Subject: Frame for a six-rotor seed-sowing drone

Hello,

We are a young company that resows burnt and worn-out hillsides from the air. We need the bare frame, as a kit, for a six-rotor drone. We fit the motors, batteries and electronics ourselves. The first frames have to be with our sowing crews before the autumn rains, and after that we expect to need about 30 a year.

The flight gear is already chosen. Each motor is 69 mm across, is held from below by four M4 screws on a 32 mm circle, and lifts 78 N at full throttle. The propellers are 559 mm across, and neighbouring discs must stay at least 30 mm apart. The seed, up to 10 kg, travels in an 8 litre bottle in the middle, neck down. The bottle is up to 200 mm across, and a shutter goes on its 48 mm neck from below. The hub also carries 4 kg of batteries. The speed controllers must sit in the propellers' air, with their cables held.

Loaded, the drone weighs 20 kg. It must survive an upright landing at 3 g, and we want at least 120 mm free under the hub. The frame should weigh no more than 2.4 kg with its fasteners and measure no more than 1.5 m across without propellers, so that it lies flat in our vans.

Crews work in dew and light rain, far from a workshop. They must be able to change any broken piece with hand tools.

We aim for a making cost of €150 a kit and have no budget for tooling. I understand that your workshop and its suppliers cover machining, printing, sheet metal, welding, composites, moulding, and routing and laser cutting.

Regards

# The design

## What the aircraft asks of its frame

The kit has no joint or drive of its own. It holds six motors, a bottle and 4 kg of batteries. Two cases size it:

- **Full throttle:** 78 N upward at each motor.
- **Hard landing:** 20 kg × 9.81 × 3 = 589 N, about 200 N on each of three feet.

The price, the lack of tooling money and the early first batch all point to flat pieces cut from one stock sheet, with stock fasteners.

## How far out the motors sit

In a regular hexagon, neighbouring motors are as far apart as each is from the centre. The propellers and their gap need 559 + 30 = 589 mm. The 1.5 m limit would allow about 690 mm, but that raises the moment where the arm meets the hub by about 20%. I take 600 mm, which leaves 41 mm between discs.

## An arm from two flat sheets

| Choice | Taken | Weighed | Why it loses |
|---|---|---|---|
| Arm | plywood T: upright web, flat flange | carbon tubes and clamps | 3 m of tube would take much of the €150 before any clamps |
| | | closed plywood box | a second 5 mm web per arm adds 6 × 118 g = 0.7 kg, and 2.8 kg is too heavy |
| Root | web deepens to 106 mm | keep the 67 mm depth | the force into the hub rises from 313 to 474 N |
| Feet | three | six | 0.27 kg more in wood alone, and they rock on rough ground |
| Joints | keys and screws | glue | a crew could not change one piece |

A box in 3 mm sheet would save the weight, but it would leave only 3 mm of wood under each nut.

The web takes the lift on edge. It is 45.5 mm deep at the motor, and its lower edge falls at 3° to 67 mm at the knee, 196 mm from the hub's axis. The moment there is 78 × 404 = 31.5 N m, or 8.5 MPa. The weakest section is at the middle nut trap, where 38.3 mm of depth is left: 78 × 226 / (5 × 38.3² / 6) = 14 MPa. Birch plywood breaks at 44 MPa or more.

The flange is 31.5 mm wide and steadies the web sideways. It widens to a 73.5 mm disc under the 69 mm motor. A cross rib, half-lapped into the web, keeps the disc flat and square. The motor's four holes lie at 45° to the arm, between web and rib, so a key reaches their screws from below.

## Getting the moment into the hub

The webs stand between a top ring and a bottom plate. At the ring's screw circle the moment is 78 × 466 = 36.3 N m. Over the 116 mm between the middles of the two sheets, that is 313 N inward on the ring and 313 N outward on the plate.

Screws in clearance holes would slip, so wooden keys carry this force. Each web has two keys, 10 mm long, through flange and ring, and two of 18 mm in the bottom plate. On the ring's keys that gives 313 / (2 × 4.5 × 5) = 7 MPa on the ends and 313 / 100 = 3.1 MPa in shear.

The hub's mortises are 0.05 mm shorter than their keys and exactly as wide as the sheet. Along the arm the slots have play, so the root alone places the flange.

Each flange has a tail that runs under the ring, half way to the next arm, and is bolted there. The tails face each other in three pairs. Turning the flange over gives the other hand, so one shape serves all six arms.

## Bottle, floor and feet

The ring's opening is 212 mm, for the 200 mm bottle. The inner edges of the webs form a cradle and carry 98 / 6 = 16 N each. The neck passes an 85 mm hole in the bottom plate.

The motor seats stand 260 mm above the ground. Flange, web and plate take 116 mm of that, which leaves 144 mm, or 140 mm under the screw heads.

Each leg is two plates astride the web, with a spacer in the foot. It splays at 27.5° and puts the feet on a 535 mm circle. In a hard landing the outer hip bolt takes about 440 N: 200 × 97.6 / 55.5 = 352 N from the moment, and the rest from its share of the load. That is 22 MPa on a 4 × 5 mm bearing area in the web.

## Plywood on the laser

At 30 kits a year a laser needs only a drawing. A router would leave round corners in every mortise, and the square keys would not seat.

| Piece | Count | Material and process | What the process asks |
|---|---|---|---|
| Web | 6 | 5 mm birch plywood, laser | tabs, keys and traps all in the outline |
| Flange | 6 | same | no countersinks, so that it can be turned over |
| Cross rib | 6 | same | half lap with a 0.5 mm lead-in |
| Top ring | 1 | same | small pieces nest in its opening |
| Bottom plate | 1 | same | one sector repeated six times |
| Leg plate | 6 | same | face grain down the leg |
| Foot spacer | 3 | same | plain disc |

Each lot of sheet is gauged and the slots are set to it. This laser cuts no opening under 0.7 of the sheet, so the smallest holes are 3.6 mm. The wood gets a thin seal coat, but the fits stay bare.

## Screws into the edge of a sheet

A wood screw would split a 5 mm edge. Each M4 × 25 screw instead finds a square nut, pressed into a T-shaped trap. A torque of 0.12 N m gives about 150 N, or 150 / (2 × 1.3 × 5) = 11.5 MPa on the trap's ledges. The thrust reaches the web mainly through two of these screws, 39 N each. Captive spring washers follow the wood as it dries.

Bought parts, all in stainless steel:

- 42 frame screws and 42 square nuts
- 6 ring bolts and 9 leg bolts
- 15 lock nuts and 30 large washers

## Cables and controllers

Each web has a 10 mm harness hole near the hub, two slots for cable ties, and two holes 34 mm apart for the speed controller. Those two lie 446 and 480 mm out. The propeller's disc starts at 320 mm, so the controller sits in its air.

## Building and repairing it

1. Build each arm aside: rib into web, nuts, flange, five screws, then the leg on every second arm.
2. Lay the ring on a bench and press the arms into it upside down. The screw heads at the motor end clear the bench by 1 mm.
3. Press on the bottom plate and drive its six screws.
4. Turn the frame over, then fit the ring screws and the tail bolts.

To change an arm, take off the bottom plate, undo that arm's ring screw and tail bolt, and draw it out of the ring. A 2.5 mm hex key and a 7 mm spanner fit every fastener; a soft mallet helps with the keys.

## Check against the brief

| Target | Verdict |
|---|---|
| 78 N at each motor | met by calculation: 14 MPa at the web's weakest section, against 44 MPa, and 7 MPa on the keys, against 20 MPa or more in compression |
| Upright landing at 3 g | to be tested: the legs may twist sideways at a roughly estimated 320 N a foot, against 200 N |
| Propeller gap of 30 mm | met: 41 mm |
| 1.5 m across | met: 1,317 mm |
| 2.4 kg | met without the leg bracing: about 2.1 kg, with 1.83 kg of wood and an estimated 0.25 kg of fasteners; the bracing has the other 0.3 kg |
| 120 mm under the hub | met: 140 mm under the screw heads |
| Motor pattern | met: four 4.5 mm holes on a 32 mm circle |
| Bottle and 10 kg of seed | met in width: 212 mm opening, 85 mm neck hole; to be tested with the real bottle: how its shoulder sits in the cradle and how far the neck comes through |
| 4 kg of batteries | to be tested: the bottom plate carries them, but their straps must be tried with the real packs |
| Controllers and cables | met: holes in the propeller's air, two tie slots an arm |
| Dew and light rain | to be tested: the bare fits can take up damp |
| Repair with hand tools | met with spares from the same lot of sheet, as no wood is glued; to be tested with spares from another lot, whose thickness may not suit the tight mortises |
| First frames by autumn, 30 a year | to be tested on the first batch, which must wait for the leg bracing; no piece waits for tooling |
| €150 | not costed; one sheet stock, one cutting process and stock fasteners serve it, but sheet, laser time, sealing and fasteners must be priced before release |

Two weaknesses come with the light, open arm:

- **Drifting landings.** One foot alone should take no more than 25 N across its leg. I estimate that the web cracks from about 50 N. Crews must land upright and look under the leg plates after a skid, but a crack that they miss can break the arm in flight and bring 20 kg down on them. A foot that slides under its 200 N with a friction of 0.5 takes 0.5 × 200 = 100 N, twice that, so safety in a skid is missed. Before release the legs still need side bracing to the hub, tested and within the 0.3 kg still free, that keeps a skid from bending a leg's web sideways. The model does not have this bracing yet. Still to be worked out are the greatest side force on one foot, how the bottom plate takes the pull of the braces, and ends that a crew can undo and that stay clear of the shutter and the batteries.
- **Twist.** The T-section turns easily about its length, by an estimated 11° per N m at the motor. Flight tests must show whether the autopilot copes.

design.py (build123d, millimetres) builds the pieces and their assembly, and ends with product, the parts list, where each made piece names the folder of its shop programs. Its other words: joins: how the copies of a body hold; order: each copy with the way it comes from, and how far; part_of: the larger machine; carries: the load of its use; yearly: how many are made in a year; spec: the ratings, loads, sizes and flows of such a product; tools: tool points with their payload.

FILE: design.py
"""Plywood frame kit of a seed-sowing hexacopter: six T-section arms between a ring and a bottom plate, on three legs.

Every piece is drawn flat, as it lies on the laser. Sizes that end in _R, and x in web, flange and leg, are distances from the hub's axis.
"""

import math

from build123d import *


# Sheet and joints
SHEET = 5  # each lot is gauged, and this size set to it
PLAY = 0.2  # along the arm, a slot is this much wider than its tab
END_PLAY = 0.3  # at each end of those tabs, so that the keys at the root alone place the flange
KEY_GRIP = 0.05  # in the hub, a mortise is as wide as the sheet and this much shorter than its key: a light press
LEAD_IN = 0.5  # chamfer on tabs, keys and half laps
HOLE = 4.5  # ISO 273 clearance for M4
TAB = 22
EDGE_TAB = 6  # tabs in open notches: at the lobes' ends and the ring's opening

# Fasteners
# Frame screws: 0.12 N m, which flattens the spring washer and puts 150 N, 11 MPa, on the trap's ledges
# Ring and leg bolts: 0.6 N m above the running torque of each lock nut, which puts 750 N, 8 MPa, under the large washers
THREAD, THREAD_PITCH = 4, 0.7
FRAME_SCREW, RING_BOLT, LEG_BOLT = 25, 20, 25
HEAD_D, HEAD_H, HEAD_RIM, HEAD_FLAT = 7.6, 2.2, 0.3, 3.5  # ISO 7380
SOCKET_AF, SOCKET_DEPTH = 2.5, 1.3
CAPTIVE_D, CAPTIVE_T = 9, 0.8  # the frame screw's captive plain washer
SPRING_D, SPRING_T = 7, 0.9  # and its spring washer, pressed flat from twice this height: it follows the wood as that dries
NUT_AF, NUT_H = 7, 3.2  # the square nut, DIN 557 form, and the lock nut's hexagon
LOCK_NUT_H, LOCK_COLLAR = 5, 6.6  # ISO 10511
WASHER_D, WASHER_BORE, WASHER_T = 12, 4.3, 1  # ISO 7093

# Nut traps, for M4 square nuts of DIN 557 form, flat face to the ledges
NUT_GRIP = 0.2  # each lot of nuts is gauged and pressed in, so that none shifts before its screw comes
TRAP_W, TRAP_H = NUT_AF - NUT_GRIP, NUT_H
TRAP_SLOT = 4.2
TRAP_GRIP = 18.5  # from the wood under the screw's washer to the nut
TIP_ROOM = 0.7  # beyond the screw's tip; the slot runs on past the nut so that a stock screw fits
SCREW_REACH = FRAME_SCREW - SPRING_T - CAPTIVE_T

# Layout
ARMS = 6
PITCH = 360 / ARMS
MOTOR_R = 600
SEAT_Z = 260  # motor seats above the floor
WEB_Z = SEAT_Z - SHEET

# Hub
HUB_R = 154
RING_IN_R = 106  # for a bottle up to 200 across; a wider one wedges in the cradle
RING_SCREW_R = 134
RING_KEY, RING_KEY_PITCH = 10, 21  # one on each side of the screw, through flange and ring: they take the 310 N of full thrust
TAIL_BOLT_R = (HUB_R + RING_IN_R) / 2
TAIL_BOLT_ANGLE = 24.5  # from the arm
NECK_HOLE = 85  # passes the bottle's neck
WINDOW_IN_R, WINDOW_OUT_R, WINDOW_CORNER = 69, 127, 7
SPOKE_W = 50
PLATE_SCREW_R = 116.5
PLATE_KEY, PLATE_KEY_PITCH = 18, 34  # one on each side of the screw

# Flange and motor seat
FLANGE_W = 31.5
FLARE_RADIUS = 50
TAIL_GAP = 0.3  # between two flanges under the ring
DISC_D = 73.5
LOBE = 58.5  # from the motor's axis to the end of a lobe
LOBE_SCREW = 43
MOTOR_PCD = 32  # four M4 in the base of the motor
MID_SCREW_R = 374
TIP_R = MOTOR_R + LOBE
ARM_SCREWS = (MID_SCREW_R, MOTOR_R - LOBE_SCREW, MOTOR_R + LOBE_SCREW)
ARM_TABS = ((RING_SCREW_R + ARM_SCREWS[0]) / 2, (ARM_SCREWS[0] + ARM_SCREWS[1]) / 2)  # the long tabs, half way between screws

# Web and rib; depths are from the top edge
ROOT_DEPTH = 106
RIB_DEPTH = 45.5  # also the web's depth under the motor
TAPER = 3  # degrees
NOSE_RADIUS = 35
LAP_DEPTH, LAP_GAP = RIB_DEPTH / 2, 0.5  # half lap of web and rib, and the room at its floor
KNEE_R = 196  # where the lower edge turns down to the bottom plate
HEEL_R = 69
CRADLE_RADIUS = 180  # the six inner edges make a cradle for the bottle
HARNESS_HOLE, HARNESS_AT = 10, (128, -38)
FINEST = 3.6
TIE_SLOT, TIE_SLOTS_R, TIE_DEPTH = (5.5, FINEST), (180, 311.5), 13
CONTROLLER_HOLE, CONTROLLER_HOLES_R, CONTROLLER_DEPTH = FINEST, (446, 480), 42
PLATE_Z = WEB_Z - ROOT_DEPTH  # top of the bottom plate

HIP_AT = Vector(170, -52)  # half way between the bolts
LEG_SPLAY = 27.5  # degrees from upright
LEG_BOLT_PITCH = 55.5
LEG_CORNER = 11.5  # radius about each bolt
FOOT_RADIUS = 15.5
LEG_LENGTH = (WEB_Z + HIP_AT.Y - FOOT_RADIUS) / math.cos(math.radians(LEG_SPLAY))
LEG_BOLTS = [HIP_AT + Vector(side * LEG_BOLT_PITCH / 2, 0).rotate(Axis.Z, LEG_SPLAY) for side in (-1, 1)]
FOOT_AT = HIP_AT + Vector(0, -LEG_LENGTH).rotate(Axis.Z, LEG_SPLAY)

# Loads of the aircraft that the frame is made for
THRUST, MOTOR_WEIGHT = 78, 5  # newtons: one rotor at full throttle, and at rest with its propeller
SEED_KG, BATTERIES_KG = 10, 4
LANDING = 200  # newtons on each foot: 20 kg at 3 g
# With all three down, the legs take drift edgewise only until the feet slide. Across its leg, one foot bears 25 N; the web cracks from about 50
# A skid can put 100 N there, so the legs still need side bracing, which is not drawn yet

WOOD = {"material": "plywood", "finish": "#7c3a2b paint"}  # birch, sealed red-brown
STEEL = {"material": "stainless steel 304", "finish": "blackened steel"}  # black-oxided A2 stainless


def web_depth(r):
    return RIB_DEPTH + (MOTOR_R - r) * math.tan(math.radians(TAPER))


def tab(length, height=SHEET):
    """A tab that stands on y = 0, with a lead-in at both corners."""
    with BuildSketch(mode=Mode.PRIVATE) as sketch:
        Rectangle(length, height, align=(Align.CENTER, Align.MIN))
        chamfer(sketch.vertices().group_by(Axis.Y)[-1], LEAD_IN)
    return sketch.sketch


def slot(length, end_play=END_PLAY, play=PLAY):
    """The slot for a tab that lies along x."""
    with BuildSketch(mode=Mode.PRIVATE) as sketch:
        Rectangle(length + 2 * end_play, SHEET + play)
    return sketch.sketch


def mortise(length):
    """The tight slot for a key that lies along x: it bears on both ends and both cheeks."""
    return slot(length, -KEY_GRIP / 2, 0)


def root_mortises():
    """What one web's root passes through, in its flange and in the ring: a notch at the opening and two closed mortises."""
    with BuildSketch(mode=Mode.PRIVATE) as sketch:
        with Locations((RING_IN_R, 0)):
            add(slot(2 * EDGE_TAB, play=0))
        with Locations((RING_SCREW_R, 0)), GridLocations(RING_KEY_PITCH, 0, 2, 1):
            add(mortise(RING_KEY))
    return sketch.sketch


def nut_trap(clamped=SHEET):
    """A T-slot that runs down from an edge at y = 0, for a frame screw through so much wood above that edge."""
    with BuildSketch(mode=Mode.PRIVATE) as sketch:
        Rectangle(TRAP_SLOT, SCREW_REACH - clamped + TIP_ROOM, align=(Align.CENTER, Align.MAX))
        with Locations((0, clamped - TRAP_GRIP)):
            Rectangle(TRAP_W, TRAP_H, align=(Align.CENTER, Align.MAX))
    return sketch.sketch


def half_lap(depth):
    """A slot for a crossing sheet that runs down from an edge at y = 0, with a lead-in at its mouth."""
    with BuildSketch(mode=Mode.PRIVATE) as sketch:
        Rectangle(SHEET + PLAY, depth, align=(Align.CENTER, Align.MAX))
        Trapezoid(SHEET + PLAY + 2 * LEAD_IN, LEAD_IN, 45, rotation=180, align=(Align.CENTER, Align.MIN))
    return sketch.sketch


def make_web():
    knee, toe, heel = (KNEE_R, -web_depth(KNEE_R)), (HUB_R, -ROOT_DEPTH), (HEEL_R, -ROOT_DEPTH)
    with BuildPart() as web:
        with BuildSketch() as side:
            with BuildLine():
                edge = Polyline((RING_IN_R, 0), (TIP_R, 0), (TIP_R, -web_depth(TIP_R)), knee)
                TangentArc(knee, toe, tangent=edge % 1)
                Line(toe, heel)
                RadiusArc(heel, (RING_IN_R, 0), -CRADLE_RADIUS)
            make_face()
            fillet(side.vertices().group_by(Axis.X)[-1].sort_by(Axis.Y)[0], NOSE_RADIUS)
            # tabs into the flange
            with Locations(*[(r, 0) for r in (*ARM_TABS, MOTOR_R)]):
                add(tab(TAB))
            with Locations((TIP_R - EDGE_TAB / 2, 0)):
                add(tab(EDGE_TAB))
            # keys through flange and ring, and into the bottom plate
            with Locations((RING_IN_R + EDGE_TAB / 2, 0)):
                add(tab(EDGE_TAB, 2 * SHEET))
            with Locations((RING_SCREW_R, 0)), GridLocations(RING_KEY_PITCH, 0, 2, 1):
                add(tab(RING_KEY, 2 * SHEET))
            with Locations((PLATE_SCREW_R, -ROOT_DEPTH)), GridLocations(PLATE_KEY_PITCH, 0, 2, 1):
                add(tab(PLATE_KEY), rotation=180)
            # the rib drops in through the middle of the tab under the motor
            with Locations((MOTOR_R, SHEET)):
                add(half_lap(SHEET + LAP_DEPTH + LAP_GAP), mode=Mode.SUBTRACT)
            with Locations(*[(r, 0) for r in ARM_SCREWS]):
                add(nut_trap(), mode=Mode.SUBTRACT)
            with Locations((RING_SCREW_R, 0)):
                add(nut_trap(2 * SHEET), mode=Mode.SUBTRACT)
            with Locations((PLATE_SCREW_R, -ROOT_DEPTH)):
                add(nut_trap(), rotation=180, mode=Mode.SUBTRACT)
            with Locations(*[(r, -TIE_DEPTH) for r in TIE_SLOTS_R]):
                SlotOverall(*TIE_SLOT, mode=Mode.SUBTRACT)
        extrude(amount=SHEET)
        with Locations(*LEG_BOLTS):
            Hole(HOLE / 2)
        with Locations(HARNESS_AT):
            Hole(HARNESS_HOLE / 2)
        with Locations(*[(r, -CONTROLLER_DEPTH) for r in CONTROLLER_HOLES_R]):
            Hole(CONTROLLER_HOLE / 2)
    return web.part


def make_rib():
    with BuildPart() as rib:
        with BuildSketch() as side:
            Rectangle(2 * LOBE, RIB_DEPTH, align=(Align.CENTER, Align.MAX))
            fillet(side.vertices().group_by(Axis.Y)[0], NOSE_RADIUS)
            add(tab(TAB))
            with GridLocations(2 * LOBE - EDGE_TAB, 0, 2, 1):
                add(tab(EDGE_TAB))
            with GridLocations(2 * LOBE_SCREW, 0, 2, 1):
                add(nut_trap(), mode=Mode.SUBTRACT)
            with Locations((0, -RIB_DEPTH)):
                add(half_lap(RIB_DEPTH - LAP_DEPTH), rotation=180, mode=Mode.SUBTRACT)
        extrude(amount=SHEET)
    return rib.part


def make_flange():
    """The arm's top strip with the motor's seat. Its tail runs under the ring, half way to the next arm."""
    with BuildPart() as flange:
        with BuildSketch() as plan:
            # tail: a sector of the ring
            Circle(HUB_R)
            split(bisect_by=Plane.XZ, keep=Keep.BOTTOM)
            split(bisect_by=Plane.XZ.rotated((0, 0, PITCH / 2)).offset(TAIL_GAP / 2))
            with Locations((TIP_R / 2, 0)):
                SlotOverall(TIP_R, FLANGE_W)
            Circle(RING_IN_R, mode=Mode.SUBTRACT)
            fillet(plan.vertices().sort_by_distance((HUB_R, FLANGE_W / 2))[0], FLARE_RADIUS)
            with Locations((MOTOR_R, 0)):
                Circle(DISC_D / 2)
                SlotOverall(2 * LOBE, FLANGE_W, rotation=90)
            # slots for the keys and tabs of web and rib
            add(root_mortises(), mode=Mode.SUBTRACT)
            with Locations(*[(r, 0) for r in (*ARM_TABS, MOTOR_R)]):
                add(slot(TAB), mode=Mode.SUBTRACT)
            with Locations((TIP_R, 0)):
                add(slot(2 * EDGE_TAB), mode=Mode.SUBTRACT)
            with Locations((MOTOR_R, 0)):
                add(slot(TAB), rotation=90, mode=Mode.SUBTRACT)
                with GridLocations(0, 2 * LOBE, 1, 2):
                    add(slot(2 * EDGE_TAB), rotation=90, mode=Mode.SUBTRACT)
        extrude(amount=SHEET)
        with Locations(*[(r, 0) for r in (RING_SCREW_R, *ARM_SCREWS)]):
            Hole(HOLE / 2)
        with PolarLocations(TAIL_BOLT_R, 1, TAIL_BOLT_ANGLE):
            Hole(HOLE / 2)
        with Locations((MOTOR_R, 0)):
            with GridLocations(0, 2 * LOBE_SCREW, 1, 2):
                Hole(HOLE / 2)
            with PolarLocations(MOTOR_PCD / 2, 4, 45):
                Hole(HOLE / 2)
    return flange.part


def make_ring():
    with BuildPart() as ring:
        with BuildSketch():
            Circle(HUB_R)
            Circle(RING_IN_R, mode=Mode.SUBTRACT)
            with PolarLocations(0, ARMS):
                add(root_mortises(), mode=Mode.SUBTRACT)
        extrude(amount=SHEET)
        with PolarLocations(RING_SCREW_R, ARMS):
            Hole(HOLE / 2)
        for start in (-TAIL_BOLT_ANGLE, PITCH + TAIL_BOLT_ANGLE):
            with PolarLocations(TAIL_BOLT_R, ARMS // 2, start):
                Hole(HOLE / 2)
    return ring.part


def make_bottom_plate():
    with BuildPart() as plate:
        with BuildSketch():
            Circle(HUB_R)
            Circle(NECK_HOLE / 2, mode=Mode.SUBTRACT)
            with PolarLocations(PLATE_SCREW_R, ARMS), GridLocations(PLATE_KEY_PITCH, 0, 2, 1):
                add(mortise(PLATE_KEY), mode=Mode.SUBTRACT)
        extrude(amount=SHEET)
        with BuildSketch() as windows:
            Circle(WINDOW_OUT_R)
            Circle(WINDOW_IN_R, mode=Mode.SUBTRACT)
            with PolarLocations(HUB_R / 2, ARMS):
                Rectangle(HUB_R, SPOKE_W, mode=Mode.SUBTRACT)
            fillet(windows.vertices(), WINDOW_CORNER)
        extrude(amount=SHEET, mode=Mode.SUBTRACT)
        with PolarLocations(PLATE_SCREW_R, ARMS):
            Hole(HOLE / 2)
    return plate.part


def belt(circles):
    """The outline round (centre, radius) circles that are listed clockwise: tangents and arcs in turn."""
    circles = [(Vector(centre), radius) for centre, radius in circles]
    tangents = []
    for (a, ra), (b, rb) in zip(circles, circles[1:] + circles[:1]):
        outward = (b - a).normalized().rotate(Axis.Z, math.degrees(math.acos((ra - rb) / (b - a).length)))
        tangents.append((a + outward * ra, b + outward * rb))
    with BuildSketch(mode=Mode.PRIVATE) as sketch:
        with BuildLine():
            for (start, end), (following, _) in zip(tangents, tangents[1:] + tangents[:1]):
                Line(start, end)
                TangentArc(end, following, tangent=end - start)
        make_face()
    return sketch.sketch


def make_leg_plate():
    with BuildPart() as leg:
        with BuildSketch():
            add(belt([(LEG_BOLTS[0], LEG_CORNER), (LEG_BOLTS[1], LEG_CORNER), (FOOT_AT, FOOT_RADIUS)]))
        extrude(amount=SHEET)
        with Locations(*LEG_BOLTS, FOOT_AT):
            Hole(HOLE / 2)
    return leg.part


def make_foot_spacer():
    with BuildPart() as spacer:
        with BuildSketch():
            Circle(FOOT_RADIUS)
        extrude(amount=SHEET)
        Hole(HOLE / 2)
    return spacer.part


def make_screw(length):
    with BuildPart() as screw:
        with BuildSketch(Plane.XZ):
            with BuildLine():
                Polyline((HEAD_FLAT / 2, HEAD_H), (0, HEAD_H), (0, -length), (THREAD / 2 - LEAD_IN, -length), (THREAD / 2, LEAD_IN - length),
                         (THREAD / 2, 0), (HEAD_D / 2, 0), (HEAD_D / 2, HEAD_RIM))
                RadiusArc((HEAD_D / 2, HEAD_RIM), (HEAD_FLAT / 2, HEAD_H), -THREAD)
            make_face()
        revolve(axis=Axis.Z)
        with BuildSketch(Plane.XY.offset(HEAD_H)):
            RegularPolygon(SOCKET_AF / 2, 6, major_radius=False)
        extrude(amount=-SOCKET_DEPTH, mode=Mode.SUBTRACT)
    return screw.part


def make_frame_screw():
    """A button head screw with its two captive washers; the plain one bears on z = 0."""
    with BuildPart() as screw:
        with Locations((0, 0, CAPTIVE_T + SPRING_T)):
            add(make_screw(FRAME_SCREW))
        with BuildSketch():
            Circle(CAPTIVE_D / 2)
        extrude(amount=CAPTIVE_T)
        with BuildSketch(Plane.XY.offset(CAPTIVE_T)):
            Circle(SPRING_D / 2)
        extrude(amount=SPRING_T)
    return screw.part


def make_square_nut():
    with BuildPart() as nut:
        with BuildSketch():
            Rectangle(NUT_AF, NUT_AF)
        extrude(amount=NUT_H)
        chamfer(nut.edges().filter_by(Axis.Z), LEAD_IN)
        Hole(THREAD / 2)
    return nut.part


def make_lock_nut():
    with BuildPart() as nut:
        with BuildSketch():
            RegularPolygon(NUT_AF / 2, 6, major_radius=False)
        extrude(amount=NUT_H)
        Cylinder(LOCK_COLLAR / 2, LOCK_NUT_H, align=(Align.CENTER, Align.CENTER, Align.MIN))
        fillet(nut.edges().group_by(Axis.Z)[-1], LEAD_IN)
        Hole(THREAD / 2)
    return nut.part


def make_washer():
    with BuildPart() as washer:
        with BuildSketch():
            Circle(WASHER_D / 2)
        extrude(amount=WASHER_T)
        Hole(WASHER_BORE / 2)
    return washer.part


# Places. Arm 1 points along +x; arms 2, 4 and 6 carry the legs, and the flanges of the others are turned over.
UP, DOWN, OVER = Vector(0, 0, 1), Vector(0, 0, -1), Rot(180, 0, 0)
EACH_ARM = range(1, ARMS + 1)
UPRIGHT = Pos(0, SHEET / 2, WEB_Z) * Rot(90, 0, 0)  # a flat piece on edge, its y = 0 level with the web's top
ACROSS = Pos(MOTOR_R, 0, 0) * Rot(0, 0, 90)
arms = [Rot(0, 0, k * PITCH) for k in range(ARMS)]
leg_arms = arms[1::2]
flanges = [arm * (Pos(0, 0, WEB_Z) if k % 2 else Pos(0, 0, SEAT_Z) * OVER) for k, arm in enumerate(arms)]
motor_seats = {f"Flange-{n}": [round(v, 1) for v in (arm * Pos(MOTOR_R, 0, SEAT_Z)).position] for n, arm in zip(EACH_ARM, arms)}
feet = {f"Foot spacer-{n}": [round(v, 1) for v in (arm * Pos(FOOT_AT.X, 0, 0)).position] for n, arm in enumerate(leg_arms, 1)}

# Each screw's seat, with z out of its head. On an arm: five in the flange, one in the ring, one in the bottom plate.
flange_seats = [Pos(r, 0, SEAT_Z) for r in ARM_SCREWS] + [ACROSS * Pos(side * LOBE_SCREW, 0, SEAT_Z) for side in (-1, 1)]
arm_seats = [*flange_seats, Pos(RING_SCREW_R, 0, SEAT_Z + SHEET), Pos(PLATE_SCREW_R, 0, PLATE_Z - SHEET) * OVER]
frame_seats = [arm * seat for arm in arms for seat in arm_seats]
arm_holders = [*["Web"] * len(ARM_SCREWS), "Cross rib", "Cross rib", "Web", "Web"]  # the piece that holds each one's nut
nut_holders = [f"{piece}-{n}" for n in EACH_ARM for piece in arm_holders]
ring_seats = [arm * Rot(0, 0, TAIL_BOLT_ANGLE if k % 2 else -TAIL_BOLT_ANGLE) * Pos(TAIL_BOLT_R, 0, SEAT_Z + SHEET) for k, arm in enumerate(arms)]
leg_seats = [arm * UPRIGHT * Pos(at.X, at.Y, 2 * SHEET) for arm in leg_arms for at in (*LEG_BOLTS, FOOT_AT)]
bolt_seats = ring_seats + leg_seats
nut_seats = [seat * Pos(0, 0, -2 * SHEET) * OVER for seat in ring_seats] + [seat * Pos(0, 0, -3 * SHEET) * OVER for seat in leg_seats]


def put(copies, way, travel=30):
    """A step of the order: the copies come from that direction."""
    return {"put": copies, "from": [round(v, 4) for v in way], "travel": travel}


def under_ring(copy, seat):
    """A step of the order: the copy is brought in between two webs, then up onto its bolt."""
    outward = Vector(seat.position.X, seat.position.Y).normalized() * MOTOR_R
    return {"put": [copy], "path": [[0, 0, -RING_BOLT], [round(v) for v in outward]]}


def arm_steps(k):
    """Arm k + 1 is built aside: rib, pressed-in nuts, flange and, on every second arm, the leg."""
    n, first = k + 1, k * len(arm_seats) + 1
    along, aside = arms[k].x_axis.direction, arms[k].y_axis.direction
    rib_nuts = range(first + len(ARM_SCREWS), first + len(flange_seats))
    steps = [
        {"put": [f"Web-{n}"]},
        put([f"Cross rib-{n}"], UP, 60),
        put([f"Trapped nut-{i}" for i in range(first, first + len(arm_seats)) if i not in rib_nuts], aside),
        put([f"Trapped nut-{i}" for i in rib_nuts], along),
        put([f"Flange-{n}"], UP),
        put([f"Frame screw-{first + i}" for i in range(len(flange_seats))], UP),
    ]
    if k % 2:
        per_leg = len(leg_seats) // len(leg_arms)
        bolts = [k // 2 * per_leg + i + 1 for i in range(per_leg)]
        steps += [
            put([f"Leg plate-{k}"], -aside),
            put([f"Washer-{len(nut_seats) + ARMS + i}" for i in bolts], -aside),
            put([f"Leg bolt-{i}" for i in bolts], -aside),
            put([f"Foot spacer-{n // 2}"], aside),
            put([f"Leg plate-{n}"], aside),
            put([f"Washer-{ARMS + i}" for i in bolts], aside),
            put([f"Lock nut-{ARMS + i}" for i in bolts], aside),
        ]
    return steps


if __name__ == "__main__":
    web, rib, flange, leg_plate, foot_spacer = make_web(), make_rib(), make_flange(), make_leg_plate(), make_foot_spacer()
    frame_screw, ring_bolt, leg_bolt = make_frame_screw(), make_screw(RING_BOLT), make_screw(LEG_BOLT)
    nut, lock_nut, washer = make_square_nut(), make_lock_nut(), make_washer()
    assembly = Compound(children=[
        Pos(0, 0, PLATE_Z - SHEET) * make_bottom_plate(),  # Bottom plate-1
        Pos(0, 0, SEAT_Z) * make_ring(),  # Top ring-1
        *[arm * UPRIGHT * web for arm in arms],  # Web
        *[arm * ACROSS * UPRIGHT * rib for arm in arms],  # Cross rib
        *[place * flange for place in flanges],  # Flange
        *[arm * UPRIGHT * Pos(0, 0, side * SHEET) * leg_plate for arm in leg_arms for side in (1, -1)],  # Leg plate
        *[arm * UPRIGHT * Pos(FOOT_AT) * foot_spacer for arm in leg_arms],  # Foot spacer
        *[seat * frame_screw for seat in frame_seats],  # Frame screw
        *[seat * Pos(0, 0, -TRAP_GRIP - NUT_H) * nut for seat in frame_seats],  # Trapped nut
        *[seat * Pos(0, 0, WASHER_T) * ring_bolt for seat in ring_seats],  # Ring bolt
        *[seat * Pos(0, 0, WASHER_T) * leg_bolt for seat in leg_seats],  # Leg bolt
        *[seat * washer for seat in nut_seats + bolt_seats],  # Washer
        *[seat * Pos(0, 0, WASHER_T) * lock_nut for seat in nut_seats],  # Lock nut
    ])

# The kit is the bare frame: it has no joint, drive or cable. It leaves room for six motors with 559 propellers, and an 8 litre seed bottle.
product = {
    "name": "Plywood hexacopter frame",
    "yearly": 30,
    "part_of": "seed-sowing hexacopter",
    "pieces": {
        "Bottom plate": {"folder": "bottom_plate", **WOOD},
        "Top ring": {"folder": "top_ring", **WOOD},
        "Web": {"folder": "web", **WOOD},
        "Cross rib": {"folder": "cross_rib", **WOOD},
        "Flange": {"folder": "flange", **WOOD},
        "Leg plate": {"folder": "leg_plate", **WOOD},
        "Foot spacer": {"folder": "foot_spacer", **WOOD},
        "Frame screw": {"bought": f"button head sems screw M{THREAD} x {FRAME_SCREW} with captive spring and plain washers", **STEEL,
                        "threads": [{"male": True, "d": THREAD, "pitch": THREAD_PITCH, "from": [0, 0, 0], "to": [0, 0, -SCREW_REACH]}]},
        "Trapped nut": {"bought": f"square nut M{THREAD}, {NUT_AF} x {NUT_AF} x {NUT_H}, DIN 557 form", **STEEL,
                        "threads": [{"male": False, "d": THREAD, "pitch": THREAD_PITCH, "from": [0, 0, 0], "to": [0, 0, NUT_H]}]},
        "Ring bolt": {"bought": f"ISO7380 M{THREAD}x{RING_BOLT}", **STEEL},
        "Leg bolt": {"bought": f"ISO7380 M{THREAD}x{LEG_BOLT}", **STEEL},
        "Washer": {"bought": f"large washer ISO7093 M{THREAD}, {WASHER_D} x {WASHER_T}", **STEEL},
        "Lock nut": {"bought": f"ISO10511 M{THREAD}", **STEEL},
    },
    "joins": [
        *[[f"Web-{n}", copy, "press"] for n in EACH_ARM for copy in (f"Flange-{n}", "Top ring-1", "Bottom plate-1")],  # the keys in their mortises
        *[[f"Trapped nut-{n}", holder, "press"] for n, holder in enumerate(nut_holders, 1)],
        *[[f"Frame screw-{n}", f"Trapped nut-{n}", "glue"] for n in range(1, len(frame_seats) + 1)],  # low-strength thread locker, which a key undoes
    ],
    "order": [
        *[{"group": f"arm {k + 1}", "steps": arm_steps(k)} for k in range(ARMS)],
        # The hub is built upside down: the ring lies on the bench, and each arm stands in it by its keys, its motor end just over the bench.
        {"put": ["Top ring-1"]},
        *[put([f"@arm {n}"], DOWN, 300) for n in EACH_ARM],
        put(["Bottom plate-1"], DOWN, 200),
        put([f"Frame screw-{n * len(arm_seats)}" for n in EACH_ARM], DOWN),
        # Then the frame is turned onto its feet.
        put([f"Frame screw-{n * len(arm_seats) - 1}" for n in EACH_ARM], UP),
        put([f"Washer-{len(nut_seats) + n}" for n in EACH_ARM], UP),
        put([f"Ring bolt-{n}" for n in EACH_ARM], UP),
        *[under_ring(f"{piece}-{n}", seat) for n, seat in zip(EACH_ARM, ring_seats) for piece in ("Washer", "Lock nut")],
    ],
    "tools": [{"on": "Bottom plate-1", "at": [0, 0, PLATE_Z], "payload_kg": SEED_KG}],  # the seed outlet; the bottle's weight lies on the six webs
    "carries": [
        {"on": [f"Web-{n}" for n in EACH_ARM], "newtons": round(9.81 * SEED_KG)},  # the bottle, in the cradle of the web roots
        {"on": ["Bottom plate-1"], "newtons": round(9.81 * BATTERIES_KG)},
        {"on": list(motor_seats), "newtons": ARMS * MOTOR_WEIGHT},
    ],
    "spec": {
        "grams": 2100,
        "size": [2 * TIP_R, None, None],
        "mates": [[copy, f"PCD {MOTOR_PCD}"] for copy in motor_seats],
        "loads": [
            *[{"on": copy, "newtons": THRUST, "way": [0, 0, 1], "at": at} for copy, at in motor_seats.items()],  # through the motor's four screws
            *[{"on": copy, "newtons": LANDING, "way": [0, 0, 1], "at": at} for copy, at in feet.items()],  # shared with the two leg plates
        ],
    },
}
